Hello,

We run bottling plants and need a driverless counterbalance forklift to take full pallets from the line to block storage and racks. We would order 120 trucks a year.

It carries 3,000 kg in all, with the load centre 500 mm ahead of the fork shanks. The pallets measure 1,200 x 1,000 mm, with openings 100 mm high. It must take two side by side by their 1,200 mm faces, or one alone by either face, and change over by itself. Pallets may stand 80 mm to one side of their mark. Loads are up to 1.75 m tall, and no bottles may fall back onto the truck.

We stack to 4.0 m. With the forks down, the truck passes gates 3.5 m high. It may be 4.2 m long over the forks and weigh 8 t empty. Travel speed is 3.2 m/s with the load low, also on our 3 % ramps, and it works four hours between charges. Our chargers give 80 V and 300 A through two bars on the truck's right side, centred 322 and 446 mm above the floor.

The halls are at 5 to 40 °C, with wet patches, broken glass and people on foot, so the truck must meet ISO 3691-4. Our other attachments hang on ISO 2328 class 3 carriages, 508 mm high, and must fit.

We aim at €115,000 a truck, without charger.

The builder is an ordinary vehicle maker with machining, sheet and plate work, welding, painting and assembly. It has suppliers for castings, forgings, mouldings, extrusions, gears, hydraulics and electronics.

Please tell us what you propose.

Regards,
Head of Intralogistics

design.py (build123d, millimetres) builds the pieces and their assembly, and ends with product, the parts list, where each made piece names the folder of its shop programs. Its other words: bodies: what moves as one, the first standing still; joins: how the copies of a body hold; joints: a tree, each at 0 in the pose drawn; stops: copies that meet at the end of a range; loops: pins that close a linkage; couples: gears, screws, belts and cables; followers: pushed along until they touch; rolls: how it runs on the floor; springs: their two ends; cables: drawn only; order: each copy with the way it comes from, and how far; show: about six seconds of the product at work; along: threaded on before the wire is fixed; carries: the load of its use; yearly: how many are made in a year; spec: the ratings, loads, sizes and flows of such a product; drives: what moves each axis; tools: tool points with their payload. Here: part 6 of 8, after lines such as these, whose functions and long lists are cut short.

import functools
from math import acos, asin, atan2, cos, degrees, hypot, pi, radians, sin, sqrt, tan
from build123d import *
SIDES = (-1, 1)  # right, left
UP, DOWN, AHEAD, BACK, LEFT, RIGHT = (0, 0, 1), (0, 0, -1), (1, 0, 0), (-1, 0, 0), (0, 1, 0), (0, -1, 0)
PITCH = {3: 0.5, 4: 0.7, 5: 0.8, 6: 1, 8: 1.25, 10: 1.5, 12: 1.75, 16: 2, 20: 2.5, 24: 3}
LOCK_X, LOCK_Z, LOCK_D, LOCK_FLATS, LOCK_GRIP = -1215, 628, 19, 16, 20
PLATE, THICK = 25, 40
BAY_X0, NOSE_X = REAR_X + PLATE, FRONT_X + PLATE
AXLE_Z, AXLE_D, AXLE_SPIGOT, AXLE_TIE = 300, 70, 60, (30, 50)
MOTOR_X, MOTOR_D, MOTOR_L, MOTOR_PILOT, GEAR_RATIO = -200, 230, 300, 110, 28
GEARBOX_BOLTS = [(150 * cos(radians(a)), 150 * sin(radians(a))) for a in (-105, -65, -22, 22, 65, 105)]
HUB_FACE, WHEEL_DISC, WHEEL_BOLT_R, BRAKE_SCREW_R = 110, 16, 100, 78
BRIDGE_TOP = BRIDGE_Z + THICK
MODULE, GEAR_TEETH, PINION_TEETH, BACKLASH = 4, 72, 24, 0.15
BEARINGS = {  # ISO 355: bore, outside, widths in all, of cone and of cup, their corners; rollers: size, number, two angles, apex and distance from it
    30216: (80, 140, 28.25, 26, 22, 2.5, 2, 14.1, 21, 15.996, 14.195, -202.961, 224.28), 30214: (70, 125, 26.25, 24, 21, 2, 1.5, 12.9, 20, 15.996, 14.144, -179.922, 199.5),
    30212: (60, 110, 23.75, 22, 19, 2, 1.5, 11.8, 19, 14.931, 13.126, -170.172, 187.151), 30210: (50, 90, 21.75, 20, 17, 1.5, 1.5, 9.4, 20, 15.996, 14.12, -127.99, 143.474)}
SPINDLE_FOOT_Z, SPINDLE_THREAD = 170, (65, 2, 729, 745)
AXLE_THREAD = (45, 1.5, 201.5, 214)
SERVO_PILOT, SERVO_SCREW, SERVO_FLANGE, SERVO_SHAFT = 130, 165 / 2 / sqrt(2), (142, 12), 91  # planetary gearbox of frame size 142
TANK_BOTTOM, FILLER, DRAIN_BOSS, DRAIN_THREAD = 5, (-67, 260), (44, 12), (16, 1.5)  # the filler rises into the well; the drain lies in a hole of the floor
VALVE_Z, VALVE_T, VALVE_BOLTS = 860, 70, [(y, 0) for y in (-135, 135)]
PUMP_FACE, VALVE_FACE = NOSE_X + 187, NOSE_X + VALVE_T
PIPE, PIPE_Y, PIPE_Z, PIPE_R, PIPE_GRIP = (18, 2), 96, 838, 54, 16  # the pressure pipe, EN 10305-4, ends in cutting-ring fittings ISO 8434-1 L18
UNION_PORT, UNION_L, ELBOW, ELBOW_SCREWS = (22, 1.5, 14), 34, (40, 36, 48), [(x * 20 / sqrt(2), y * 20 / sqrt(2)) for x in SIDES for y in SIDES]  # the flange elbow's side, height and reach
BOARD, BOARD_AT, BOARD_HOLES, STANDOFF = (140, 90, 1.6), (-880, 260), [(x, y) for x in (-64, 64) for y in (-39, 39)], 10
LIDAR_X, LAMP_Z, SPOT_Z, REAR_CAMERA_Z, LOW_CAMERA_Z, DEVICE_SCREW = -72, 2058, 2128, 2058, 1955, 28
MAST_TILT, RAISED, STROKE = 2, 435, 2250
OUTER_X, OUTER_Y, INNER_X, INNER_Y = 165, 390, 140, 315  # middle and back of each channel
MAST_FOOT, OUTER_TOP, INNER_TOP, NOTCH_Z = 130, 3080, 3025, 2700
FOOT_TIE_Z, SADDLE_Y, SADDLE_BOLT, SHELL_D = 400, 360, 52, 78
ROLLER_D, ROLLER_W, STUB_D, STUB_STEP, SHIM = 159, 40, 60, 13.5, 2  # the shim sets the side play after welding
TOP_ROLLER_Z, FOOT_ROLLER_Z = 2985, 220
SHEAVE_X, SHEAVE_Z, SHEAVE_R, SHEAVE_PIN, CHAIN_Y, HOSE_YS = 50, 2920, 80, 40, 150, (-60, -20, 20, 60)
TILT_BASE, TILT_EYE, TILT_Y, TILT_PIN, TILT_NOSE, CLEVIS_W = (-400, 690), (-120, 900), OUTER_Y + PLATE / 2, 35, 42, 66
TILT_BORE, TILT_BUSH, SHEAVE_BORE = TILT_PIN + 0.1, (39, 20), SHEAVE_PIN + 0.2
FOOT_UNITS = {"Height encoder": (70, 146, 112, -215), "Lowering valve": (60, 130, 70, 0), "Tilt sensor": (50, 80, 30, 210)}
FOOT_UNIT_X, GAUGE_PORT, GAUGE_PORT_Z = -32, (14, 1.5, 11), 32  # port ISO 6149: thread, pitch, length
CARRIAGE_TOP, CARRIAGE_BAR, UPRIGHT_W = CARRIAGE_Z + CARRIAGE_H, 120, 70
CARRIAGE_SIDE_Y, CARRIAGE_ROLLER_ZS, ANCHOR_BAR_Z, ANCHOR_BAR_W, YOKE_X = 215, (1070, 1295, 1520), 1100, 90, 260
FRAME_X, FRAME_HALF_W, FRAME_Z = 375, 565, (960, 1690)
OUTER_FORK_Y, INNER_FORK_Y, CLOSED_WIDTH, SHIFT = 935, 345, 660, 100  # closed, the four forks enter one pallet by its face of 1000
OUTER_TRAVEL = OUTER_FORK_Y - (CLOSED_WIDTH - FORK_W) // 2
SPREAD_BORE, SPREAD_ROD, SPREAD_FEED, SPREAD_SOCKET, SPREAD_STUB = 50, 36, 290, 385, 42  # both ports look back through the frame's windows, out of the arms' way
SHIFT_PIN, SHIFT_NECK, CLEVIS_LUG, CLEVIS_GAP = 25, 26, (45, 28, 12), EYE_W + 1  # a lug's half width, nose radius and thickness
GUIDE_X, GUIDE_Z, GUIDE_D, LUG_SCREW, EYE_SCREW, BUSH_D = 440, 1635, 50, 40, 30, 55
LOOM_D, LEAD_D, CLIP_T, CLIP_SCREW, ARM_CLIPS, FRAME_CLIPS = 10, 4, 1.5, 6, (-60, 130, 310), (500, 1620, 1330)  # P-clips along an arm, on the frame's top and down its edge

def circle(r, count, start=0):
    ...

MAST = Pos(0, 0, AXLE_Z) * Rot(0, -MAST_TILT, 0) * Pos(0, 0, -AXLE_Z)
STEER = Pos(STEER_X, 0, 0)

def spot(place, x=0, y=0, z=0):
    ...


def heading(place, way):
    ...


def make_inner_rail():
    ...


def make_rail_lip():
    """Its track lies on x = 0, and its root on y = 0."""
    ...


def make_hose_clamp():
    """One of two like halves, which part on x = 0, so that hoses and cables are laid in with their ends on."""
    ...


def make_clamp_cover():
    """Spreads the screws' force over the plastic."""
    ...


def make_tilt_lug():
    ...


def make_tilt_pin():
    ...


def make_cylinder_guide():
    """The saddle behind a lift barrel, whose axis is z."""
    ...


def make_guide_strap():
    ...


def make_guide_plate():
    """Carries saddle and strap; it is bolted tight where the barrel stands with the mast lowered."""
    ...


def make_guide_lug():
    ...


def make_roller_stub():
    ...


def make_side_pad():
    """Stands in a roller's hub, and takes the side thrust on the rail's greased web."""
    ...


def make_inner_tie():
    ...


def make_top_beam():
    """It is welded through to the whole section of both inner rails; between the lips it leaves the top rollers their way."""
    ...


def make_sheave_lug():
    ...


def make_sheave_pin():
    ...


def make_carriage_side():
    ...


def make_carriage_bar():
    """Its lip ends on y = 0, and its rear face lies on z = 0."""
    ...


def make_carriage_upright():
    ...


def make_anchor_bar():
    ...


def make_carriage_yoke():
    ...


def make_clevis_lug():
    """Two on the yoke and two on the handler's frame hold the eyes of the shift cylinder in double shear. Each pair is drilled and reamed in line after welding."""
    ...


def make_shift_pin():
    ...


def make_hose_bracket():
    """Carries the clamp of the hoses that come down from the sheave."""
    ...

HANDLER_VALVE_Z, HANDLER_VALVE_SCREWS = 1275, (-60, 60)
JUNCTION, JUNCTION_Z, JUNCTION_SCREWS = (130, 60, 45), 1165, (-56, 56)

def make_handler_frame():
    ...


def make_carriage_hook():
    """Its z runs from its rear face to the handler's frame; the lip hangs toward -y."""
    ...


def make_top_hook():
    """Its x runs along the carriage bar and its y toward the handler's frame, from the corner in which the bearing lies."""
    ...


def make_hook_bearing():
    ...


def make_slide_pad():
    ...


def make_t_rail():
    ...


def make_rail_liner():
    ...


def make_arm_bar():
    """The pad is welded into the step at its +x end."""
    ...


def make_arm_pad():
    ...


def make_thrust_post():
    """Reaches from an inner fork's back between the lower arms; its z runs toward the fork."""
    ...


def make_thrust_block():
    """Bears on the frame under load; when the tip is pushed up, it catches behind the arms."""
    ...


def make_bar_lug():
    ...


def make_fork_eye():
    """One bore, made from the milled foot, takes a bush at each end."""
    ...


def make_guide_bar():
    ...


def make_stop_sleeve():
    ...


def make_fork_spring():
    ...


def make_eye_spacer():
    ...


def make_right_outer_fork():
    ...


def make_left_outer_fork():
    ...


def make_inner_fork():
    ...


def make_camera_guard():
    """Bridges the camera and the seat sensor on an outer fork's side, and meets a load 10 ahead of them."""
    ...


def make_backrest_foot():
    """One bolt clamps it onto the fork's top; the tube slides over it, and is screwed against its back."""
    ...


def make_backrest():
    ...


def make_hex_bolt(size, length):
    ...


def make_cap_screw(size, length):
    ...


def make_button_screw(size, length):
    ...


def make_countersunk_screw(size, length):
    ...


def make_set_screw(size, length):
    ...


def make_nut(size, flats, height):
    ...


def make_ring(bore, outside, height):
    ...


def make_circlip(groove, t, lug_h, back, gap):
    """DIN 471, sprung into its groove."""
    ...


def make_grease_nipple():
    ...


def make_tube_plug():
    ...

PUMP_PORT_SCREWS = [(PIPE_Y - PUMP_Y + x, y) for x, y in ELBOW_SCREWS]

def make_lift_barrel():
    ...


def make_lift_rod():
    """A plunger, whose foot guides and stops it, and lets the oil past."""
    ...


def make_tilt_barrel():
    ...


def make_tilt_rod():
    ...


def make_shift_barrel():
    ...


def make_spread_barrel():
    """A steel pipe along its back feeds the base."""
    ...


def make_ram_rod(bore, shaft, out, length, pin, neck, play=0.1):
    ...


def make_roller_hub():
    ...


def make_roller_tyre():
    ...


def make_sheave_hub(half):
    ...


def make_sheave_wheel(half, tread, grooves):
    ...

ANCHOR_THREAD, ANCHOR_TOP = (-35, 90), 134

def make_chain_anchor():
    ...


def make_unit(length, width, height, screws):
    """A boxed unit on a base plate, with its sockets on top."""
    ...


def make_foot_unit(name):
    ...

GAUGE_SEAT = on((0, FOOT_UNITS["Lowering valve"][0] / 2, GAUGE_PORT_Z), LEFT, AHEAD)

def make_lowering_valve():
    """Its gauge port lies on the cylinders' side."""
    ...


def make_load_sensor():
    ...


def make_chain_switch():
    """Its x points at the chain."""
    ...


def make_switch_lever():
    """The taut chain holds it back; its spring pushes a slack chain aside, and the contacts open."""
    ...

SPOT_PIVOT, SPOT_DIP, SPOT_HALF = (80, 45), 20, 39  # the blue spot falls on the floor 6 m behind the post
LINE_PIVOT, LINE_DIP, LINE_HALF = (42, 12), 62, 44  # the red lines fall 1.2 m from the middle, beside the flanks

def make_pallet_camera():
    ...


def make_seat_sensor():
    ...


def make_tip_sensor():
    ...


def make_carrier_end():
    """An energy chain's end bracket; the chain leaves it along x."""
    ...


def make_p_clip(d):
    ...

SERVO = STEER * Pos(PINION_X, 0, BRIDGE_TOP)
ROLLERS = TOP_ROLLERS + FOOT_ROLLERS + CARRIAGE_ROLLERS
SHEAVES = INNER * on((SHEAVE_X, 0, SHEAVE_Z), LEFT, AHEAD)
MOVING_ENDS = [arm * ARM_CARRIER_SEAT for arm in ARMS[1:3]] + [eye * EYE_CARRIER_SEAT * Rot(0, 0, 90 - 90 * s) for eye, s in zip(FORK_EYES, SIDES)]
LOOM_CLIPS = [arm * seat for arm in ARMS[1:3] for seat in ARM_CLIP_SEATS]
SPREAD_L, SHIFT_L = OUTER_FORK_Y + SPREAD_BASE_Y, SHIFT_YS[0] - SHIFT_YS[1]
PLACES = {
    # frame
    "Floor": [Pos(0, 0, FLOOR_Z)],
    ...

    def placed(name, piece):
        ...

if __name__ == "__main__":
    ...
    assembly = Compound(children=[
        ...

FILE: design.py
        *placed("Tilt lug", make_tilt_lug()),  # Tilt lug
        *placed("Tilt bush", make_ring(TILT_PIN + 0.04, TILT_BUSH[0] + 0.06, TILT_BUSH[1])),  # Tilt bush
        *placed("Tilt barrel", make_tilt_barrel()),  # Tilt barrel
        *placed("Tilt rod", make_tilt_rod()),  # Tilt rod
        *placed("Tilt pin", make_tilt_pin()),  # Tilt pin
        *placed("Tilt circlip", make_circlip(33, 1.5, 5.6, 3.9, 5)),  # Tilt circlip
        *placed("Roller stub", make_roller_stub()),  # Roller stub
        *placed("Roller shim", make_ring(STUB_D + 0.2, 75, SHIM)),  # Roller shim
        *placed("Roller hub", make_roller_hub()),  # Roller hub
        *placed("Mast roller", make_roller_tyre()),  # Mast roller
        *placed("Side pad", make_side_pad()),  # Side pad
        *placed("Lift barrel", make_lift_barrel()),  # Lift barrel
        *placed("Barrel screw", make_cap_screw(12, 60)),  # Barrel screw
        *placed("Lift rod", make_lift_rod()),  # Lift rod
        *placed("Cylinder guide", make_cylinder_guide()),  # Cylinder guide
        *placed("Guide strap", make_guide_strap()),  # Guide strap
        *placed("Guide lug", make_guide_lug()),  # Guide lug
        *placed("Guide plate", make_guide_plate()),  # Guide plate
        *placed("Guide bolt", make_hex_bolt(10, 30)),  # Guide bolt
        *placed("Strap screw", make_cap_screw(8, 90)),  # Strap screw
        *placed("Height encoder", make_foot_unit("Height encoder")),  # Height encoder
        *placed("Lowering valve", make_lowering_valve()),  # Lowering valve
        *placed("Tilt sensor", make_foot_unit("Tilt sensor")),  # Tilt sensor
        *placed("Foot unit screw", make_cap_screw(6, 16)),  # Foot unit screw
        *placed("Load sensor", make_load_sensor()),  # Load sensor
        *placed("Chain switch", make_chain_switch()),  # Chain switch
        *placed("Switch lever", make_switch_lever()),  # Switch lever
        *placed("Switch screw", make_cap_screw(6, 16)),  # Switch screw
        *placed("Inner rail", make_inner_rail()),  # Inner rail
        *placed("Rail lip", make_rail_lip()),  # Rail lip
        *placed("Inner tie", make_inner_tie()),  # Inner tie
        *placed("Top beam", make_top_beam()),  # Top beam
        *placed("Sheave lug", make_sheave_lug()),  # Sheave lug
        *placed("Sheave pin", make_sheave_pin()),  # Sheave pin
        *placed("Sheave set screw", make_set_screw(8, 20)),  # Sheave set screw
        *placed("Chain sheave hub", make_sheave_hub(29.7)),  # Chain sheave hub
        *placed("Chain sheave", make_sheave_wheel(27, SHEAVE_R - 9.5, [(0, 40)])),  # Chain sheave
        *placed("Hose sheave hub", make_sheave_hub(99.7)),  # Hose sheave hub
        *placed("Hose sheave", make_sheave_wheel(82, SHEAVE_R - 9.5, [(y, 22) for y in HOSE_YS[::-1]])),  # Hose sheave
        *placed("Rod bolt", make_hex_bolt(16, 80)),  # Rod bolt
        *placed("Chain anchor", make_chain_anchor()),  # Chain anchor
        *placed("Anchor nut", make_nut(20, 30, 18)),  # Anchor nut
        *placed("Hose clamp", make_hose_clamp()),  # Hose clamp
        *placed("Clamp cover", make_clamp_cover()),  # Clamp cover
        *placed("Clamp screw", make_cap_screw(6, 45)),  # Clamp screw
        *placed("Carriage side", make_carriage_side()),  # Carriage side
        *placed("Carriage bar", make_carriage_bar()),  # Carriage bar
        *placed("Carriage upright", make_carriage_upright()),  # Carriage upright
        *placed("Anchor bar", make_anchor_bar()),  # Anchor bar
        *placed("Carriage yoke", make_carriage_yoke()),  # Carriage yoke
        *placed("Clevis lug", make_clevis_lug()),  # Clevis lug
        *placed("Hose bracket", make_hose_bracket()),  # Hose bracket
        *placed("Handler frame", make_handler_frame()),  # Handler frame
        *placed("Top hook", make_top_hook()),  # Top hook
        *placed("Hook bearing", make_hook_bearing()),  # Hook bearing
        *placed("Bearing screw", make_countersunk_screw(6, 16)),  # Bearing screw
        *placed("Hook nipple", make_grease_nipple()),  # Hook nipple
        *placed("Carriage hook", make_carriage_hook()),  # Carriage hook
        *placed("Hook screw", make_cap_screw(12, 60)),  # Hook screw
        *placed("Slide pad", make_slide_pad()),  # Slide pad
        *placed("Pad screw", make_countersunk_screw(6, 20)),  # Pad screw
        *placed("T-rail", make_t_rail()),  # T-rail
        *placed("Rail liner", make_rail_liner()),  # Rail liner
        *placed("Rail screw", make_cap_screw(16, 55)),  # Rail screw
        *placed("Bar lug", make_bar_lug()),  # Bar lug
        *placed("Lug screw", make_countersunk_screw(10, 45)),  # Lug screw
        *placed("Guide bar", make_guide_bar()),  # Guide bar
        *placed("Bar set screw", make_set_screw(8, 16)),  # Bar set screw
        *placed("Fork spring", make_fork_spring()),  # Fork spring
        *placed("Stop sleeve", make_stop_sleeve()),  # Stop sleeve
        *placed("Fork eye", make_fork_eye()),  # Fork eye
        *placed("Eye bush", make_ring(GUIDE_D + 0.04, BUSH_D + 0.06, PLATE)),  # Eye bush
        *placed("Inner fork", make_inner_fork()),  # Inner fork
        *placed("Eye screw", make_countersunk_screw(10, 65)),  # Eye screw
        *placed("Thrust post", make_thrust_post()),  # Thrust post
        *placed("Thrust block", make_thrust_block()),  # Thrust block
        *placed("Thrust bolt", make_cap_screw(12, 90)),  # Thrust bolt
        *placed("Thrust screw", make_countersunk_screw(8, 25)),  # Thrust screw
        *placed("Right outer fork", make_right_outer_fork()),  # Right outer fork
        *placed("Left outer fork", make_left_outer_fork()),  # Left outer fork
        *placed("Arm bar", make_arm_bar()),  # Arm bar
        *placed("Arm pad", make_arm_pad()),  # Arm pad
        *placed("Arm bolt", make_hex_bolt(12, 40)),  # Arm bolt
        *placed("Arm nipple", make_grease_nipple()),  # Arm nipple
        *placed("Spread barrel", make_spread_barrel()),  # Spread barrel
        *placed("Spread rod", make_ram_rod(SPREAD_BORE, SPREAD_ROD, OUTER_TRAVEL, SPREAD_L, 20, 0)),  # Spread rod
        *placed("Shift barrel", make_shift_barrel()),  # Shift barrel
        *placed("Shift rod", make_ram_rod(50, 25, SHIFT, SHIFT_L, SHIFT_PIN, SHIFT_NECK, play=0)),  # Shift rod
        *placed("Shift pin", make_shift_pin()),  # Shift pin
        *placed("Shift circlip", make_circlip(23.9, 1.2, 4.4, 3, 4)),  # Shift circlip
        *placed("Eye spacer", make_eye_spacer()),  # Eye spacer
        *placed("Eye bolt", make_hex_bolt(20, 80)),  # Eye bolt
        *placed("Handler valve", make_unit(138, 110, 70, [(z, 0) for z in HANDLER_VALVE_SCREWS])),  # Handler valve
        *placed("Handler junction", make_unit(*JUNCTION, [(y, 0) for y in JUNCTION_SCREWS])),  # Handler junction
        *placed("Manifold screw", make_cap_screw(6, 25)),  # Manifold screw
        *placed("Backrest foot", make_backrest_foot()),  # Backrest foot
        *placed("Backrest bolt", make_hex_bolt(20, 120)),  # Backrest bolt
        *placed("Backrest", make_backrest()),  # Backrest
        *placed("Backrest plug", make_tube_plug()),  # Backrest plug
        *placed("Backrest screw", make_button_screw(8, 12)),  # Backrest screw
        *placed("Pallet camera", make_pallet_camera()),  # Pallet camera
        *placed("Camera screw", make_cap_screw(6, 50)),  # Camera screw
        *placed("Camera guard", make_camera_guard()),  # Camera guard
        *placed("Camera guard screw", make_cap_screw(5, 12)),  # Camera guard screw
        *placed("Seat sensor", make_seat_sensor()),  # Seat sensor
        *placed("Seat sensor screw", make_cap_screw(3, 20)),  # Seat sensor screw
        *placed("Tip sensor", make_tip_sensor()),  # Tip sensor
        *placed("Tip sensor screw", make_countersunk_screw(3, 16)),  # Tip sensor screw
        *placed("Fixed carrier end", make_carrier_end()),  # Fixed carrier end
        *placed("Moving carrier end", make_carrier_end()),  # Moving carrier end
        *placed("Carrier screw", make_countersunk_screw(4, 12)),  # Carrier screw
        *placed("Loom clip", make_p_clip(LOOM_D)),  # Loom clip
        *placed("Lead clip", make_p_clip(LEAD_D)),  # Lead clip
        *placed("Clip screw", make_cap_screw(4, 10)),  # Clip screw
    ])

S355, S235, ALLOY, IRON, BRONZE = "structural steel S355", "mild steel S235", "alloy steel 42CrMo4", "ductile iron", "phosphor bronze"
YELLOW, DARK, MAST_GREY, BLACK, LIGHT, BLUE, TREAD_BROWN = "#dfa10a paint", "#373c45 paint", "#292c31 paint", "#1b1c1f paint", "#a4a6a8 paint", "#1a2250 paint", "#7a5a3a rubber"
GEARBOX = "planetary wheel gearbox 28:1 with helical input stage, taper roller hub bearings and shaft seal"
TRACTION = "AC induction motor 80 V 10 kW 44 N m, with sensor-bearing encoder, two-channel safety encoder and temperature sensor"
BRAKE = "spring-applied brake 80 N m, 24 V 55 W"
FRONT_WHEEL, REAR_WHEEL = "polyurethane drive wheel 600 x 200, 7000 kg", "polyurethane wheel 460 x 180, 4800 kg"
STEERING = "servo gearmotor 80 V 2 kW with encoder and planetary gearbox 100:1, frame 142, 560 N m at the output"
ENCODER = "two-channel absolute magnetic encoder 58 mm, 24 V"
PUMP_UNIT = "hydraulic pump unit: AC motor 80 V 22 kW with encoder, gear pump 25 cm3"
SCANNER, LIDAR_UNIT = "safety laser scanner 24 V 7 W, 275 degrees, 9 m field, PL d", "navigation lidar 24 V 10 W, 360 degrees"
CHARGING, ISOLATOR = "charging contact plate, 2 poles, 300 A", "battery isolator switch 80 V 800 A"
CHAIN_SWITCH = "slack-chain safety switch, roller lever sprung to 30 N, two channels, 24 V"
ENERGY_CHAIN = "energy chain 16 x 16, radius 30, with two end brackets"
HINGE, LOCK = "weld-on lift-off hinge 14 x 80, right and left hand", "cam lock 19 x 20, cam 45"
STOP, FLASHER = "emergency stop button 22 mm, twist release, 2 NC", "LED beacon 24 V 5 W with sounder"
SPOT, LINE = "blue LED warning spot 24 V 10 W, on its swivel bracket", "red LED line lamp 24 V 9 W, on its swivel bracket"
TILT_RAM = "hydraulic cylinder 80/40 x 85, fork ends for 35 mm pins, 180 bar"
LIFT_RAM = "hydraulic lift cylinder with plunger 63 x 2260, single-acting, with hose-burst valve, 180 bar"
SPREAD_RAM, SIDE_RAM = f"hydraulic cylinder {SPREAD_BORE}/{SPREAD_ROD} x {OUTER_TRAVEL} with feed pipe and position encoder, 180 bar", "hydraulic cylinder 50/25 x 200 with position encoder, eyes for 25 mm pins, 180 bar"
ROLLER, CHAIN_SHEAVE, HOSE_SHEAVE = "sealed mast roller bearing 60 x 159 x 40", "leaf chain sheave 180 with bearing, bore 40", "hose sheave 180, four grooves, with bearings, bore 40"


def thread(male, d, pitch, start, end):
    return {"male": male, "d": d, "pitch": pitch, "from": start, "to": end}


def female(size, spots, z0, z1):
    return [thread(False, size, PITCH[size], (*p, z0), (*p, z1)) for p in spots]


def made(folder, material, finish, threads=None):
    return {"folder": folder, "material": material, "finish": finish, **({"threads": threads} if threads else {})}


def bought(name, material, finish, grams, threads=None):
    return {"bought": name, "material": material, "finish": finish, "grams": grams, **({"threads": threads} if threads else {})}


def bearing(number, grams):
    return bought("taper roller bearing {}, {} x {} x {}".format(number, *BEARINGS[number][:3]), "bearing steel 100Cr6", "ground steel", grams)


def circlip(size, grams):
    return {**bought(f"shaft circlip DIN 471 {size}", "spring steel", "blackened steel", grams), "flexible": True}


def pivots(half):
    return [thread(False, 6, 1, (0, s * half, 0), (0, s * (half - 11), 0)) for s in SIDES]


PANEL_THREAD, PANEL_NUT = [thread(True, 22, 1.5, (0, 0, 0), (0, 0, -13))], [thread(False, 22, 1.5, (0, 0, 0), (0, 0, 6))]
NIPPLE = bought("grease nipple DIN 71412 A M8", "steel", "zinc steel", 4, [thread(True, 8, 1.25, (0, 0, 0), (0, 0, -5.5))])
# Screws in tapped holes are set with medium thread lock, and the filter screws with thread sealant. Wheel, arm, eye and backrest bolts and hook and rail screws are of class 10.9.
# The eyes of the spread and shift cylinders hold spherical bearings, whose inner rings are clamped by the eye bolts or sit tight on the shift pins; they are drawn solid
PIECES = {
    "Floor": made("floor", S355, DARK),
    "Rear bulkhead": made("rear_bulkhead", S355, DARK),
    "Front bulkhead": made("front_bulkhead", S355, DARK),
    "Drive plate": made("drive_plate", S355, DARK),
    "Nose plate": made("nose_plate", S355, DARK),
    "Side web": made("side_web", S355, DARK),
    "Drive gusset": made("drive_gusset", S355, DARK),
    "Axle bar": made("axle_bar", S355, DARK),
    "Axle tie": made("axle_tie", S355, DARK),
    "Scanner post": made("scanner_post", S355, DARK),
    "Tilt bracket": made("tilt_bracket", S355, DARK),
    "Steering bridge": made("steering_bridge", S355, DARK),
    "Bridge gusset": made("bridge_gusset", S355, DARK),
    "Top rail": made("top_rail", S235, DARK),
    "Deck tab": made("deck_tab", S235, DARK),
    "Right ledge": made("right_ledge", S235, DARK),
    "Left ledge": made("left_ledge", S235, DARK),
    "Post seat": made("post_seat", S355, DARK),
    "Door keeper": made("door_keeper", S235, DARK),
    "Console bracket": made("console_bracket", S355, DARK),
    "Cowl stay": made("cowl_stay", S235, DARK),
    "Fender web": made("fender_web", S235, DARK),
    "Fender": made("fender", S235, DARK),
    "Right cheek": made("right_cheek", S235, DARK),
    "Left cheek": made("left_cheek", S235, DARK),
    "Small cable bush": bought("cable bush for a hole of 40 in a wall of 25", "rubber EPDM", "black rubber", 10),
    "Middle cable bush": bought("cable bush for a hole of 60 in a wall of 25", "rubber EPDM", "black rubber", 15),

    "Large cable bush": bought("cable bush for a hole of 80 in a wall of 25", "rubber EPDM", "black rubber", 20),
    "Gearbox housing": bought(GEARBOX, "cast iron", BLACK, 38000, female(16, GEARBOX_BOLTS, 0, 23)),
    "Gearbox hub": bought(GEARBOX, "steel", BLACK, 30000, female(16, circle(WHEEL_BOLT_R, 8), HUB_FACE, 81)),
    "Gearbox input": bought(GEARBOX, "steel", "steel", 600),
    "Gearbox dowel": bought("shouldered diamond locating pin, head 12 x 18, shank 10 p6 x 22, hardened and ground", "steel", "ground steel", 25),
    "Gearbox bolt": {"bought": "ISO4017 M16x45"},
    "Traction stator": bought(TRACTION, "aluminium", "aluminium", 44000, female(8, circle(BRAKE_SCREW_R, 3), MOTOR_L, MOTOR_L - 18)),
    "Traction rotor": bought(TRACTION, "steel", "steel", 17000),
    "Motor bolt": {"bought": "ISO4017 M12x40"},
    "Brake magnet": bought(BRAKE, "steel", "zinc steel", 6500),
    "Brake disc": bought(BRAKE, "steel", "blackened steel", 700),
    "Brake screw": {"bought": "ISO4762 M8x60"},
    "Front rim": bought(FRONT_WHEEL, "cast iron", BLACK, 58000),
    "Front tyre": bought(FRONT_WHEEL, "polyurethane", TREAD_BROWN, 17000),
    "Front wheel bolt": {"bought": "ISO4017 M16x40"},
    "Steering housing": made("steering_housing", IRON, BLACK),
    "Housing bolt": {"bought": "ISO4017 M16x55"},
    "Lower bearing cup": bearing(30216, 530),
    "Lower bearing cone": bearing(30216, 1150),
    "Upper bearing cup": bearing(30214, 400),
    "Upper bearing cone": bearing(30214, 860),
    "Inner hub bearing cup": bearing(30212, 290),
    "Inner hub bearing cone": bearing(30212, 590),
    "Outer hub bearing cup": bearing(30210, 180),
    "Outer hub bearing cone": bearing(30210, 360),
    "Grease nipple": NIPPLE,
    "Spindle seal": bought("radial shaft seal 90 x 140 x 13, DIN 3760", "rubber NBR", "black rubber", 150),
    "Steering spindle": made("steering_spindle", ALLOY, "blackened steel", [thread(True, *SPINDLE_THREAD[:2], (0, 0, SPINDLE_THREAD[2]), (0, 0, SPINDLE_THREAD[3]))]),
    "Spindle nut": bought("self-locking shaft nut KM13, M65x2", "steel", "steel", 200, [thread(False, 65, 2, (0, 0, 0), (0, 0, 12))]),
    "Steering gear": made("steering_gear", ALLOY, "steel"),
    "Gear key": bought("parallel key DIN 6885 A 28x16x40", "steel C45", "steel", 120),
    "Rear axle": made("rear_axle", ALLOY, "steel", [thread(True, *AXLE_THREAD[:2], (0, 0, s * AXLE_THREAD[2]), (0, 0, s * AXLE_THREAD[3])) for s in SIDES]),
    "Axle set screw": {"bought": "ISO4026 M12x20"},
    "Encoder lid": made("encoder_lid", S235, "zinc steel"),
    "Lid screw": {"bought": "ISO4762 M6x16"},
    "Steering encoder": bought(ENCODER, "aluminium", "aluminium", 300),
    "Encoder magnet": bought("encoder magnet on a screw M8x12", "stainless steel", "steel", 16, [thread(True, 8, 1.25, (0, 0, 0), (0, 0, -12))]),
    "Encoder screw": {"bought": "ISO4762 M5x10"},
    "Steering motor": bought(STEERING, "steel", BLACK, 24000),
    "Steering output": bought(STEERING, "steel", "steel", 1600, female(12, [(0, 0)], -SERVO_SHAFT, 28 - SERVO_SHAFT)),
    "Steering motor screw": {"bought": "ISO4762 M10x30"},
    "Steering pinion": made("steering_pinion", ALLOY, "steel"),
    "Pinion key": bought("parallel key DIN 6885 A 12x8x70", "steel C45", "steel", 50),
    "Pinion washer": made("pinion_washer", S355, "zinc steel"),
    "Pinion screw": {"bought": "ISO10642 M12x30"},
    "Gear nipple": NIPPLE,
    "Gear guard": made("gear_guard", S235, BLACK),
    "Guard screw": {"bought": "ISO7380 M6x12"},
    "Rear hub": made("rear_hub", IRON, BLACK),
    "Hub seal": bought("radial shaft seal 70 x 110 x 12, DIN 3760", "rubber NBR", "black rubber", 90),
    "Hub nut": bought("self-locking shaft nut KM9, M45x1.5", "steel", "steel", 120, [thread(False, 45, 1.5, (0, 0, 0), (0, 0, 10))]),
    "Hub cap": bought("rubber-covered end cover 90 x 8", "rubber NBR", "black rubber", 60),
    "Rear rim": bought(REAR_WHEEL, "cast iron", BLACK, 24000),
    "Rear tyre": bought(REAR_WHEEL, "polyurethane", TREAD_BROWN, 10000),
    "Rear wheel bolt": {"bought": "ISO4017 M12x30"},
    "Pump motor": bought(PUMP_UNIT, "aluminium", "aluminium", 95000),
    "Gear pump": bought(PUMP_UNIT, "cast iron", BLACK, 12000, female(6, PUMP_PORT_SCREWS, PUMP_FACE - NOSE_X, PUMP_FACE - NOSE_X - 13)),
    "Pump bolt": {"bought": "ISO4017 M12x35"},
    "Valve block": bought("proportional valve block, 3 sections and 2 seat valves, 24 V, with main relief at 180 bar, lift relief at 150 bar and load-holding valves", "steel", "zinc steel", 16000,
                          [thread(False, *UNION_PORT[:2], *[(PIPE_Y, PIPE_Z - VALVE_Z, VALVE_T - deep) for deep in (0, UNION_PORT[2] + 3)])]),
    "Valve screw": {"bought": "ISO4762 M8x90"},
    "Pipe union": bought("stud coupling ISO 8434-1 L18 x M22x1.5 with cutting ring and nut, 315 bar", "steel", "zinc steel", 130, [thread(True, *UNION_PORT[:2], (0, 0, 0), (0, 0, -UNION_PORT[2]))]),
    "Pressure pipe": made("pressure_pipe", S235, "zinc steel"),
    "Flange elbow": bought("flange elbow L18, bolt circle 40, with O-ring, cutting ring and nut, 315 bar", "steel", "zinc steel", 420),
    "Elbow screw": {"bought": "ISO4762 M6x45"},
    "Suction hose": bought("suction hose SAE 100 R4, 32 x 44", "rubber NBR", "black rubber", 160),
    "Hose clip": bought("worm-drive hose clip DIN 3017, 32 to 50, band 12", "stainless steel", "steel", 25),
    "Tank half": made("tank_half", S235, BLACK),
    "Tank end": made("tank_end", S235, BLACK),
    "Tank lid": made("tank_lid", S235, BLACK),
    "Drain boss": made("drain_boss", S235, BLACK, [thread(False, *DRAIN_THREAD, (0, 0, 0), (0, 0, DRAIN_BOSS[1]))]),
    "Drain ring": bought("sealing ring DIN 7603 A 16 x 20 x 1.5", "copper", "copper", 1.4),
    "Drain plug": bought("screw plug DIN 908 M16x1.5", "steel", "zinc steel", 24, [thread(True, *DRAIN_THREAD, (0, 0, 0), (0, 0, -12))]),
    "Suction pipe": bought("tank-top suction pipe 42 x 420 with elbow and gasket", "aluminium", "aluminium", 900),
    "Return filter": bought("tank-top return filter with gasket, 100 L/min", "aluminium", "aluminium", 1400),
    "Filler": bought("tank-top filler neck with breather cap, dipstick and gasket", "aluminium", BLACK, 450),
    "Filter screw": {"bought": "ISO4762 M6x12"},
    "Tank bolt": {"bought": "ISO4017 M10x20"},
    "Battery": bought("lithium iron phosphate battery 80 V 460 Ah in a ballasted steel tray with fork pockets, with management, protection and thermistors", "steel", BLACK, 700000),
    "Battery dowel": {"bought": "ISO2338 12x40"},
    "Battery bolt": {"bought": "ISO4017 M12x30"},
    "Shelf": made("shelf", "aluminium 5052-H32", "aluminium"),
    "Traction inverter": bought("AC motor inverter 80 V 350 A with safe torque off, CAN", "aluminium", "aluminium", 4500),
    "Pump inverter": bought("AC motor inverter 80 V 550 A with safe torque off, CAN", "aluminium", "aluminium", 6500),
    "Steering drive": bought("servo drive 80 V 70 A with safe torque off, CAN", "aluminium", BLACK, 1200),
    "Converter": bought("isolated DC converter 80 V to 24 V 600 W", "aluminium", BLACK, 1500),
    "Main contactor": bought("DC contactor 80 V 800 A with precharge, 24 V coil", "aluminium", BLACK, 2200),
    "Main fuse": bought("fuse 80 V 800 A in its holder", "aluminium", BLACK, 800),
    "Branch fuses": bought("fuses 80 V 80 A and 15 A in their holder", "aluminium", BLACK, 200),
    "Inverter fuses": bought("fuses 80 V 400 A, 250 A and 250 A in their holder", "aluminium", BLACK, 900),
    "Navigation computer": bought("fanless computer 24 V 60 W with Ethernet switch, CAN and Wi-Fi", "aluminium", "aluminium", 2600),
    "Safety controller": bought("safety controller 24 V, PL d", "aluminium", BLACK, 900),
    "Vehicle controller": bought("vehicle controller 24 V, CAN", "aluminium", BLACK, 700),
    "Ramp sensor": bought("safety inclinometer with gyroscope, two axes, two channels, PL d, 24 V", "aluminium", "aluminium", 180),
    "Module screw": {"bought": "ISO4762 M6x16"},
    "Fan": bought("fan 120 x 38, 24 V 8 W", "PBT", "black plastic", 280),
    "Fan guard": bought("wire finger guard for a fan of 120", "steel", "nickel", 40),
    "Fan screw": {"bought": "ISO4762 M4x50"},
    "Standoff": bought("hexagon standoff M3 x 10, male and female", "brass", "nickel", 2, [thread(True, 3, 0.5, (0, 0, 0), (0, 0, -6)), *female(3, [(0, 0)], STANDOFF, STANDOFF - 7)]),
    "Valve board": made("valve_board", "FR4", "green plastic"),
    "Board screw": {"bought": "ISO4762 M3x6"},
    "Shelf screw": {"bought": "ISO4762 M6x16"},
    "Counterweight": made("counterweight", "cast iron", YELLOW),
    "Weight bolt": {"bought": "ISO4017 M20x60"},
    "Ballast slab": made("ballast_slab", S235, BLACK),
    "Slab bolt": bought("hexagon bolt ISO 4014 M20x500, 10.9", "steel", "zinc steel", 1300, [thread(True, 20, 2.5, (0, 0, -435), (0, 0, -500))]),
    "Slab washer": {"bought": "ISO7089 M20"},
    "Slab nut": {"bought": "ISO4032 M20"},
    "Tail panel": made("tail_panel", S235, YELLOW),
    "Tail screw": {"bought": "ISO7380 M6x16"},
    "Right skid": made("right_skid", S235, YELLOW),
    "Left skid": made("left_skid", S235, YELLOW),
    "Skid bolt": {"bought": "ISO4017 M12x30"},
    "Scanner guard": made("scanner_guard", S235, BLACK),
    "Safety scanner": bought(SCANNER, "aluminium", "#2a2c30 paint", 1300),
    "Scanner window": bought(SCANNER, "PC", "black plastic", 150),
    "Scanner screw": {"bought": "ISO4762 M6x25"},
    "Charging block": bought(CHARGING, "PA6", "black plastic", 3500),
    "Minus bar": bought(CHARGING, "copper", "nickel", 1000),
    "Plus bar": bought(CHARGING, "copper", "nickel", 1000),
    "Charger screw": {"bought": "ISO4762 M8x110"},
    "Bumper": made("bumper", S235, BLACK),
    "Bumper spacer": bought("spacer sleeve 9 x 20 x 14", "steel", "blackened steel", 28),
    "Bumper screw": {"bought": "ISO4762 M8x30"},
    "Right door": made("right_door", S235, YELLOW),
    "Left door": made("left_door", S235, YELLOW),
    "Air grille": bought("snap-in air inlet grille 204 x 204 with filter mat, for a cut-out of 177", "ABS", "black plastic", 250),
    "Door rib": made("door_rib", S235, YELLOW),
    "Hinge pin": bought(HINGE, "mild steel S235", DARK, 57),
    "Right hinge socket": bought(HINGE, "mild steel S235", DARK, 54),
    "Left hinge socket": bought(HINGE, "mild steel S235", DARK, 54),
    "Lock barrel": bought(LOCK, "zinc", BLACK, 21, [thread(True, LOCK_D, 1, (0, 0, 0), (0, 0, -19))]),
    "Lock plug": bought(LOCK, "zinc", BLACK, 14),
    "Lock nut": bought(LOCK, "steel", "zinc steel", 3, [thread(False, LOCK_D, 1, (0, 0, 0), (0, 0, 3))]),
    "Lock tongue": bought(LOCK, "steel", "zinc steel", 14),
    "Cowl": made("cowl", S235, DARK),
    "Cowl screw": {"bought": "ISO7380 M8x16"},
    "Cowl grommet": bought("edge grommet strip for sheet of 2, 680 long", "rubber EPDM", "black rubber", 25),
    "Deck": made("deck", S235, DARK),
    "Deck rib": made("deck_rib", S235, DARK),
    "Deck screw": {"bought": "ISO7380 M6x12"},
    "Service well": made("service_well", S235, DARK),
    "Service hatch": made("service_hatch", S235, DARK),
    "Hatch nut": {"bought": "CLINCH M6"},
    "Hatch screw": {"bought": "ISO7380 M6x12"},
    "Console foot": made("console_foot", S235, BLACK),
    "Console": made("console", S235, BLACK),
    "Console roof": made("console_roof", S235, BLACK),
    "Antenna": bought("outside Wi-Fi puck antenna on a stud M12, with SMA connector", "ABS", "black plastic", 40, [thread(True, 12, 1.75, (0, 0, 0), (0, 0, -14))]),
    "Console screw": {"bought": "ISO4762 M6x20"},
    "Touch screen": bought("touch screen 6 inch, 24 V 5 W", "glass", "#55585c plastic", 350),
    "Screen screw": {"bought": "ISO4762 M4x16"},
    "Isolator bracket": made("isolator_bracket", S355, "zinc steel"),
    "Bracket screw": {"bought": "ISO4762 M8x25"},
    "Isolator body": bought(ISOLATOR, "PA6", "black plastic", 500, [thread(True, 40, 1.5, (0, 0, 0), (0, 0, -13))]),
    "Isolator handle": bought(ISOLATOR, "PA6", "#e2621b plastic", 120),
    "Isolator nut": bought(ISOLATOR, "brass", "nickel", 25, [thread(False, 40, 1.5, (0, 0, 0), (0, 0, 5))]),
    "Isolator boot": bought("sealing grommet 64 for a hole of 84, flange 130", "rubber EPDM", "black rubber", 130),
    "Rear cap": made("rear_cap", S235, DARK),
    "Cap screw": {"bought": "ISO7380 M6x12"},
    "Stop button": bought(STOP, "PA6", "#d9b42c plastic", 42, PANEL_THREAD),
    "Stop button head": bought(STOP, "PA6", "#b01818 plastic", 14),
    "Stop button nut": bought(STOP, "PA6", "grey plastic", 4, PANEL_NUT),
    "Beacon base": bought(FLASHER, "PC", "black plastic", 120, PANEL_THREAD),
    "Beacon dome": bought(FLASHER, "PC", "#ff9a1f plastic", 90),
    "Beacon nut": bought(FLASHER, "PA6", "grey plastic", 4, PANEL_NUT),
    "Light bar": bought("LED status light bar 590 mm, 24 V 8 W", "PC", "#b9f5c4 plastic", 450, [thread(False, 5, 0.8, (0, s * 250, 0), (-12, s * 250, 0)) for s in SIDES]),
    "Light bar screw": {"bought": "ISO4762 M5x10"},
    "Post foot": made("post_foot", S235, BLACK),
    "Post tube": made("post_tube", S235, BLACK),
    "Post collar": made("post_collar", S235, BLACK),
    "Post gusset": made("post_gusset", S235, BLACK),
    "Post bolt": {"bought": "ISO4017 M12x35"},
    "Head plate": made("head_plate", S235, BLACK),
    "Head screw": {"bought": "ISO4762 M8x25"},
    "Post extension": made("post_extension", "aluminium 6063-T6", "aluminium"),
    "Extension screw": {"bought": "ISO4762 M8x30"},
    "Tip plate": made("tip_plate", S235, BLACK),
    "Grommet": bought("cable grommet for a hole of 15", "rubber EPDM", "black rubber", 1),
    "Lidar bracket": made("lidar_bracket", S235, BLACK),
    "Tip screw": {"bought": "ISO4762 M8x25"},
    "Navigation lidar": bought(LIDAR_UNIT, "aluminium", "#2a2c30 paint", 450, female(5, [(0, s * DEVICE_SCREW) for s in SIDES], 0, 10)),
    "Lidar window": bought(LIDAR_UNIT, "PC", "#3c4048 plastic", 80),
    "Lidar screw": {"bought": "ISO4762 M5x12"},
    "Obstacle camera": bought("depth camera 24 V 6 W, Ethernet", "aluminium", BLACK, 450),
    "Rear camera": bought("wide depth camera on its bracket, 24 V 8 W, Ethernet", "aluminium", BLACK, 900),
    "Floor camera": bought("colour camera on its bracket, 24 V 4 W, Ethernet", "aluminium", BLACK, 400),
    "Spot bracket": bought(SPOT, "aluminium", BLACK, 80),
    "Spot lamp": bought(SPOT, "aluminium", BLACK, 350, pivots(SPOT_HALF)),
    "Spot lens": bought(SPOT, "PC", "#3f6bff plastic", 40),
    "Line bracket": bought(LINE, "aluminium", BLACK, 160),
    "Line lamp": bought(LINE, "aluminium", BLACK, 140, pivots(LINE_HALF)),
    "Line lens": bought(LINE, "PC", "#ff6a3a plastic", 60),
    "Swivel screw": {"bought": "ISO4762 M6x12"},
    "Device screw": {"bought": "ISO4762 M5x16"},
    "Outer rail": made("outer_rail", S355, MAST_GREY),
    "Rail head": made("rail_head", S355, MAST_GREY),
    "Foot tie": made("foot_tie", S355, MAST_GREY),
    "Middle tie": made("middle_tie", S355, MAST_GREY),
    "Anchor tie": made("anchor_tie", S355, MAST_GREY),
    "Top tie": made("top_tie", S355, MAST_GREY),
    "Head gusset": made("head_gusset", S355, MAST_GREY),
    "Mast saddle": made("mast_saddle", S355, MAST_GREY),
    "Saddle cap": made("saddle_cap", S355, MAST_GREY),
    "Half shell": bought("flanged half bearing 70 x 78 x 40, graphite-plugged bronze", "bronze", "bronze", 260),
    "Saddle bolt": {"bought": "ISO4017 M12x80"},
    "Tilt lug": made("tilt_lug", S355, DARK),
    "Tilt bush": bought("wrapped bush 35 x 39 x 20, PTFE lined", "steel", "bronze", 35),
    "Tilt barrel": bought(TILT_RAM, "steel", BLACK, 7500),
    "Tilt rod": bought(TILT_RAM, "steel", "chrome", 4500),
    "Tilt pin": made("tilt_pin", ALLOY, "steel"),
    "Tilt circlip": circlip("35 x 1.5, groove 33 x 1.6", 4),
    "Roller stub": made("roller_stub", S355, MAST_GREY),
    "Roller shim": bought("shim ring DIN 988 60 x 75 x 2", "steel", "steel", 25),
    "Roller hub": bought(ROLLER, "bearing steel 100Cr6", "steel", 1600),
    "Mast roller": bought(ROLLER, "bearing steel 100Cr6", "steel", 3600),
    "Side pad": made("side_pad", "acetal (POM)", "black plastic"),
    "Lift barrel": bought(LIFT_RAM, "steel", BLACK, 24000, female(12, [(0, 0)], 0, 24)),
    "Barrel screw": {"bought": "ISO4762 M12x60"},
    "Lift rod": bought(LIFT_RAM, "steel", "chrome", 62500, female(16, [(0, 0)], INNER_TOP - FOOT_TIE_Z - THICK, INNER_TOP - FOOT_TIE_Z - THICK - 36)),
    "Cylinder guide": made("cylinder_guide", S355, MAST_GREY),
    "Guide strap": made("guide_strap", S235, MAST_GREY),
    "Guide lug": made("guide_lug", S355, MAST_GREY),
    "Guide plate": made("guide_plate", S355, MAST_GREY),
    "Guide bolt": {"bought": "ISO4017 M10x30"},
    "Strap screw": {"bought": "ISO4762 M8x90"},
    "Height encoder": bought("draw-wire encoder 5 m, absolute, two channels, PL d, 24 V", "aluminium", "aluminium", 1500),
    "Lowering valve": bought("mast lowering control valve, inlet 3/4 inch SAE O-ring port, gauge port M14x1.5", "aluminium", "aluminium", 2600, [thread(False, *GAUGE_PORT[:2], spot(GAUGE_SEAT), spot(GAUGE_SEAT, z=-GAUGE_PORT[2] - 3))]),
    "Tilt sensor": bought("safety inclinometer, absolute angle encoder, two channels, PL d, 24 V", "aluminium", "aluminium", 180),
    "Foot unit screw": {"bought": "ISO4762 M6x16"},
    "Load sensor": bought("safety pressure sensor 250 bar, two channels, PL d, 24 V, port M14x1.5", "stainless steel", "steel", 120, [thread(True, *GAUGE_PORT[:2], (0, 0, 0), (0, 0, -GAUGE_PORT[2]))]),
    "Chain switch": bought(CHAIN_SWITCH, "aluminium", BLACK, 300),
    "Switch lever": bought(CHAIN_SWITCH, "steel", "blackened steel", 110),
    "Switch screw": {"bought": "ISO4762 M6x16"},
    "Inner rail": made("inner_rail", S355, MAST_GREY),
    "Rail lip": made("rail_lip", S355, MAST_GREY),
    "Inner tie": made("inner_tie", S355, MAST_GREY),
    "Top beam": made("top_beam", S355, MAST_GREY),
    "Sheave lug": made("sheave_lug", S355, MAST_GREY),
    "Sheave pin": made("sheave_pin", ALLOY, "steel"),
    "Sheave set screw": {"bought": "ISO4026 M8x20"},
    "Chain sheave hub": bought(CHAIN_SHEAVE, "bearing steel 100Cr6", "steel", 900),
    "Chain sheave": bought(CHAIN_SHEAVE, "steel", "blackened steel", 5600),
    "Hose sheave hub": bought(HOSE_SHEAVE, "steel", "blackened steel", 2000),
    "Hose sheave": bought(HOSE_SHEAVE, "PA6", "black plastic", 3200),
    "Rod bolt": {"bought": "ISO4017 M16x80"},
    "Chain anchor": bought("threaded anchor M20 for leaf chain BL646", "steel", "blackened steel", 560, [thread(True, 20, 2.5, (0, 0, ANCHOR_THREAD[0]), (0, 0, ANCHOR_THREAD[1]))]),
    "Anchor nut": {"bought": "ISO4032 M20"},
    "Hose clamp": made("hose_clamp", "acetal (POM)", "black plastic"),
    "Clamp cover": made("clamp_cover", S235, "zinc steel"),
    "Clamp screw": {"bought": "ISO4762 M6x45"},
    "Carriage side": made("carriage_side", S355, MAST_GREY),
    "Carriage bar": made("carriage_bar", S355, MAST_GREY),
    "Carriage upright": made("carriage_upright", S355, MAST_GREY),
    "Anchor bar": made("anchor_bar", S355, MAST_GREY),
    "Carriage yoke": made("carriage_yoke", S355, MAST_GREY),
    "Clevis lug": made("clevis_lug", S355, MAST_GREY),
    "Hose bracket": made("hose_bracket", S355, MAST_GREY),
    "Handler frame": made("handler_frame", S355, LIGHT),
    "Top hook": made("top_hook", S355, LIGHT),
    "Hook bearing": made("hook_bearing", BRONZE, "bronze"),
    "Bearing screw": {"bought": "ISO10642 M6x16"},
    "Hook nipple": NIPPLE,
    "Carriage hook": made("carriage_hook", "steel C45", LIGHT),
    "Hook screw": {"bought": "ISO4762 M12x60"},
    "Slide pad": made("slide_pad", "acetal (POM)", "black plastic"),
    "Pad screw": {"bought": "ISO10642 M6x20"},
    "T-rail": made("t_rail", "steel C45", "blackened steel"),
    "Rail liner": made("rail_liner", BRONZE, "bronze"),
    "Rail screw": {"bought": "ISO4762 M16x55"},
    "Bar lug": made("bar_lug", S355, LIGHT),
    "Lug screw": {"bought": "ISO10642 M10x45"},
    "Guide bar": made("guide_bar", "steel C45", "chrome"),
    "Bar set screw": {"bought": "ISO4026 M8x16"},
    "Fork spring": made("fork_spring", "spring steel", "blackened steel"),
    "Stop sleeve": made("stop_sleeve", S235, LIGHT),
    "Fork eye": made("fork_eye", S355, LIGHT),
    "Eye bush": bought("wrapped bush 50 x 55 x 25, PTFE lined", "steel", "bronze", 75),
    "Inner fork": made("inner_fork", ALLOY, LIGHT),
    "Eye screw": {"bought": "ISO10642 M10x65"},
    "Thrust post": made("thrust_post", S355, LIGHT),
    "Thrust block": made("thrust_block", BRONZE, "bronze"),
    "Thrust bolt": {"bought": "ISO4762 M12x90"},
    "Thrust screw": {"bought": "ISO10642 M8x25"},
    "Right outer fork": made("right_outer_fork", ALLOY, LIGHT),
    "Left outer fork": made("left_outer_fork", ALLOY, LIGHT),
    "Arm bar": made("arm_bar", ALLOY, LIGHT),
    "Arm pad": made("arm_pad", S355, LIGHT),
    "Arm bolt": {"bought": "ISO4017 M12x40"},
    "Arm nipple": NIPPLE,
    "Spread barrel": bought(SPREAD_RAM, "steel", LIGHT, 6600),
    "Spread rod": bought(SPREAD_RAM, "steel", "chrome", 6400),
    "Shift barrel": bought(SIDE_RAM, "steel", LIGHT, 3500),
    "Shift rod": bought(SIDE_RAM, "steel", "chrome", 1900),
    "Shift pin": made("shift_pin", ALLOY, "blackened steel"),
    "Shift circlip": circlip("25 x 1.2, groove 23.9 x 1.3", 2),
    "Eye spacer": made("eye_spacer", ALLOY, "zinc steel"),
    "Eye bolt": {"bought": "ISO4017 M20x80"},
    "Handler valve": bought("handler manifold with flow divider, spread reliefs at 110 bar opening and 145 bar closing, and 24 V selector valve", "steel", "zinc steel", 4800),
    "Handler junction": bought("sealed junction module 24 V 3 W with Ethernet switch, CANopen Safety, six safe inputs and a valve output", "aluminium", BLACK, 400),
    "Manifold screw": {"bought": "ISO4762 M6x25"},
    "Backrest foot": made("backrest_foot", S355, "zinc steel"),
    "Backrest bolt": {"bought": "ISO4017 M20x120"},
    "Backrest": made("backrest", S235, BLUE),
    "Backrest plug": bought("ribbed tube plug 50 x 50", "LDPE", "black plastic", 20),
    "Backrest screw": {"bought": "ISO7380 M8x12"},
    "Pallet camera": bought("pallet camera 24 V 5 W, Ethernet", "aluminium", LIGHT, 600),
    "Camera screw": {"bought": "ISO4762 M6x50"},
    "Camera guard": made("camera_guard", S235, LIGHT),
    "Camera guard screw": {"bought": "ISO4762 M5x12"},
    "Seat sensor": bought("laser distance sensor 24 V 1 W, 5 to 300 mm, with test input", "ABS", "black plastic", 15),
    "Seat sensor screw": {"bought": "ISO4762 M3x20"},
    "Tip sensor": bought("photoelectric fork-tip sensor 8 x 8 x 44, 24 V 0.5 W, range 300 mm, with test input", "stainless steel", "steel", 14),
    "Tip sensor screw": {"bought": "ISO10642 M3x16"},
    "Fixed carrier end": bought(ENERGY_CHAIN, "PA6", "black plastic", 10),
    "Moving carrier end": bought(ENERGY_CHAIN, "PA6", "black plastic", 10),
    "Carrier screw": {"bought": "ISO10642 M4x12"},
    "Loom clip": bought("P-clip 10 mm, nylon, for M4", "PA6", "black plastic", 1),
    "Lead clip": bought("P-clip 4 mm, nylon, for M4", "PA6", "black plastic", 0.6),
    "Clip screw": {"bought": "ISO4762 M4x10"},
}


def every(*names):
    """All copies of these pieces; a name that ends in a number is one copy."""
    return [copy for name in names for copy in ([f"{name}-{k + 1}" for k in range(len(PLACES[name]))] if name in PLACES else [name])]


def some(name, *numbers):
    return [f"{name}-{k}" for k in numbers]


def of(s, *names):
    """The copies on side s."""
    return [copy for name in names for copy in every(name)[(s > 0) * len(PLACES[name]) // 2:][:len(PLACES[name]) // 2]]


def joined(kind, first, second):
    """Joins each of the first copies to the second that stands at its place in the list."""
    first, second = (every(group) if isinstance(group, str) else group for group in (first, second))
    return [[copy, second[k * len(second) // len(first)], kind] for k, copy in enumerate(first)]


def put(copies, way=None, travel=0, **more):
    return {"put": every(copies) if isinstance(copies, str) else copies, **({"from": way, "travel": travel} if way else {}), **more}


def in_turn(*steps):
    return [step for entry in steps for step in (entry if isinstance(entry, list) else [entry])]


def group(name, *steps):
    return {"group": name, "steps": in_turn(*steps)}


def driven_in(copies, travel=100):
    """Screws, nuts and pins, each along its own axis."""
    ways = {}
    for copy in every(copies) if isinstance(copies, str) else copies:
        name, _, k = copy.rpartition("-")
        ways.setdefault(heading(PLACES[name][int(k) - 1], UP), []).append(copy)
    return [put(names, way, travel) for way, names in ways.items()]


def one_by_one(copies, travel):
    return in_turn(*[driven_in([copy], travel) for copy in copies])


def scaled(way, length):
    return [round(v * length, 3) for v in way]


HAND = {-1: "right", 1: "left"}
RISE, FORWARD = heading(MAST, UP), heading(MAST, AHEAD)
SINK, REARWARD = scaled(RISE, -1), scaled(FORWARD, -1)
OUTER_RAILS, OUTER_FORKS = every("Outer rail"), every("Right outer fork", "Left outer fork")
CHEEKS, DOORS, SOCKETS = every("Right cheek", "Left cheek"), every("Right door", "Left door"), (every("Right hinge socket"), every("Left hinge socket"))
ROLLER_BODIES = ["mast"] * 2 + ["inner mast"] * 2 + ["carriage"] * 6


def backrest(k):
    return [f"{name}-{k}" for name in ("Backrest foot", "Backrest bolt", "Backrest", "Backrest plug")] + some("Backrest screw", 2 * k - 1, 2 * k)


def fork_fittings(k):
    return [f"Tip sensor-{k}", f"Moving carrier end-{k}", *some("Tip sensor screw", 2 * k - 1, 2 * k), *some("Carrier screw", 2 * k - 1, 2 * k)]


def loom_screws(s):
    return [copy.replace("Loom clip", "Clip screw") for copy in of(s, "Loom clip")]


FRAME_LEAD_SCREWS = every("Carrier screw")[2 * len(MOVING_ENDS):] + every("Clip screw")[len(LOOM_CLIPS):]


def stubs(*numbers):
    return [copy for name in ("Roller stub", "Roller shim", "Roller hub", "Side pad") for copy in some(name, *numbers)]


def hose_clamp(k):
    return some("Hose clamp", 2 * k - 1, 2 * k) + some("Clamp cover", k) + some("Clamp screw", 2 * k - 1, 2 * k)


BODIES = {
    "frame": ["Floor-1"],
    "steering": every("Steering spindle", "Spindle nut", "Steering gear", "Gear key", "Rear axle", "Axle set screw", "Lower bearing cone", "Upper bearing cone", "Inner hub bearing cone", "Outer hub bearing cone", "Hub nut", "Encoder magnet"),
    "pinion": every("Steering output", "Steering pinion", "Pinion key", "Pinion washer", "Pinion screw"),
    "mast": every("Outer rail", "Rail head", "Foot tie", "Middle tie", "Anchor tie", "Top tie", "Head gusset", "Mast saddle", "Saddle cap", "Half shell", "Saddle bolt", "Tilt lug", "Lift barrel", "Barrel screw",
                  "Cylinder guide", "Guide strap", "Guide lug", "Guide plate", "Guide bolt", "Strap screw", *FOOT_UNITS, "Foot unit screw", "Load sensor", "Chain switch", "Switch lever", "Switch screw")
    + stubs(1, 2) + hose_clamp(1) + some("Chain anchor", 1, 2) + some("Anchor nut", 1, 2, 5, 6) + some("Tilt bush", 3, 4) + some("Tilt pin", 3, 4) + some("Tilt circlip", 3, 4),
    "inner mast": every("Inner rail", "Rail lip", "Inner tie", "Top beam", "Sheave lug", "Sheave pin", "Sheave set screw", "Chain sheave hub", "Hose sheave hub", "Rod bolt", "Lift rod") + stubs(3, 4),
    "carriage": every("Carriage side", "Carriage bar", "Carriage upright", "Anchor bar", "Carriage yoke", "Hose bracket", "Shift barrel", "Clevis lug-1", "Clevis lug-2", "Shift pin-1", "Shift circlip-1") + stubs(*range(5, 11)) + hose_clamp(2) + some("Chain anchor", 3, 4) + some("Anchor nut", 3, 4, 7, 8),
    "handler": every("Handler frame", "Top hook", "Hook bearing", "Bearing screw", "Hook nipple", "Carriage hook", "Hook screw", "Slide pad", "Pad screw", "T-rail", "Rail liner", "Rail screw", "Bar lug", "Lug screw", "Guide bar", "Bar set screw",
                     "Fork spring", "Stop sleeve", "Spread barrel", "Shift rod", "Clevis lug-3", "Clevis lug-4", "Shift pin-2", "Shift circlip-2", "Handler valve", "Handler junction", "Manifold screw", "Fixed carrier end", "Lead clip")
    + some("Eye spacer", 1, 2) + some("Eye bolt", 1, 2) + FRAME_LEAD_SCREWS,
    "hose sheave": ["Hose sheave-1"],
    **{f"roller {k + 1}": [copy] for k, copy in enumerate(every("Mast roller"))}}
JOINTS = [
    {"name": "steering", "type": "hinge", "on": "frame", "moves": "steering", "at": spot(STEER, z=BRIDGE_TOP), "axis": UP, "range": [-90, 90]},
    {"name": "pinion", "type": "hinge", "on": "frame", "moves": "pinion", "at": spot(SERVO), "axis": UP},
    {"name": "tilt", "type": "hinge", "on": "frame", "moves": "mast", "at": (0, 0, AXLE_Z), "axis": LEFT, "range": [MAST_TILT - 5, MAST_TILT + 3]},
    {"name": "lift", "type": "slide", "on": "mast", "moves": "inner mast", "at": spot(MAST, INNER_X, 0, TOP_ROLLER_Z), "axis": RISE, "range": [-RAISED, STROKE - RAISED]},
    {"name": "carriage", "type": "slide", "on": "inner mast", "moves": "carriage", "at": spot(MAST, INNER_X, 0, CARRIAGE_ROLLER_ZS[1]), "axis": RISE, "range": [-RAISED, STROKE - RAISED]},
    {"name": "side shift", "type": "slide", "on": "carriage", "moves": "handler", "at": spot(MAST, FRAME_X, 0, CARRIAGE_TOP), "axis": LEFT, "range": [-SHIFT, SHIFT]},
    {"name": "hose sheave", "type": "hinge", "on": "inner mast", "moves": "hose sheave", "at": spot(SHEAVES), "axis": LEFT},
    *[{"name": f"roller {k + 1}", "type": "hinge", "on": body, "moves": f"roller {k + 1}", "at": spot(place, z=STUB_STEP + ROLLER_W / 2), "axis": LEFT} for k, (body, place) in enumerate(zip(ROLLER_BODIES, ROLLERS))]]
COUPLES = [{"follows": "pinion", "drive": "steering", "ratio": -GEAR_TEETH / PINION_TEETH, "between": ["Steering pinion-1", "Steering gear-1"]},
           {"follows": "carriage", "drive": "lift", "ratio": 1, "cable": True}]
# "by" names one of the two tilt and of the two lift cylinders, and a cylinder's "brake" is its load-holding valve
DRIVEN = [{"joint": "steering", "by": ["Steering motor-1", "Steering output-1"], "rated": 1600, "peak": 3000, "speed": 45},
          {"joint": "tilt", "by": ["Tilt barrel-1", "Tilt rod-1"], "rated": 65000, "peak": 73000, "speed": 2, "brake": True},  # both cylinders, pulling at 160 and 180 bar
          {"joint": "lift", "by": ["Lift barrel-1", "Lift rod-1"], "rated": 90000, "peak": 93500, "speed": 150, "brake": True},  # both cylinders, at 145 bar and at their relief of 150; the chains double speed and travel
          {"joint": "side shift", "by": ["Shift barrel-1", "Shift rod-1"], "rated": 23500, "peak": 26500, "speed": 50, "brake": True}]  # pulling at 160 and 180 bar
LOOPS, FOLLOWERS, STOP_PAIRS, SPRINGS = [], [], [], []
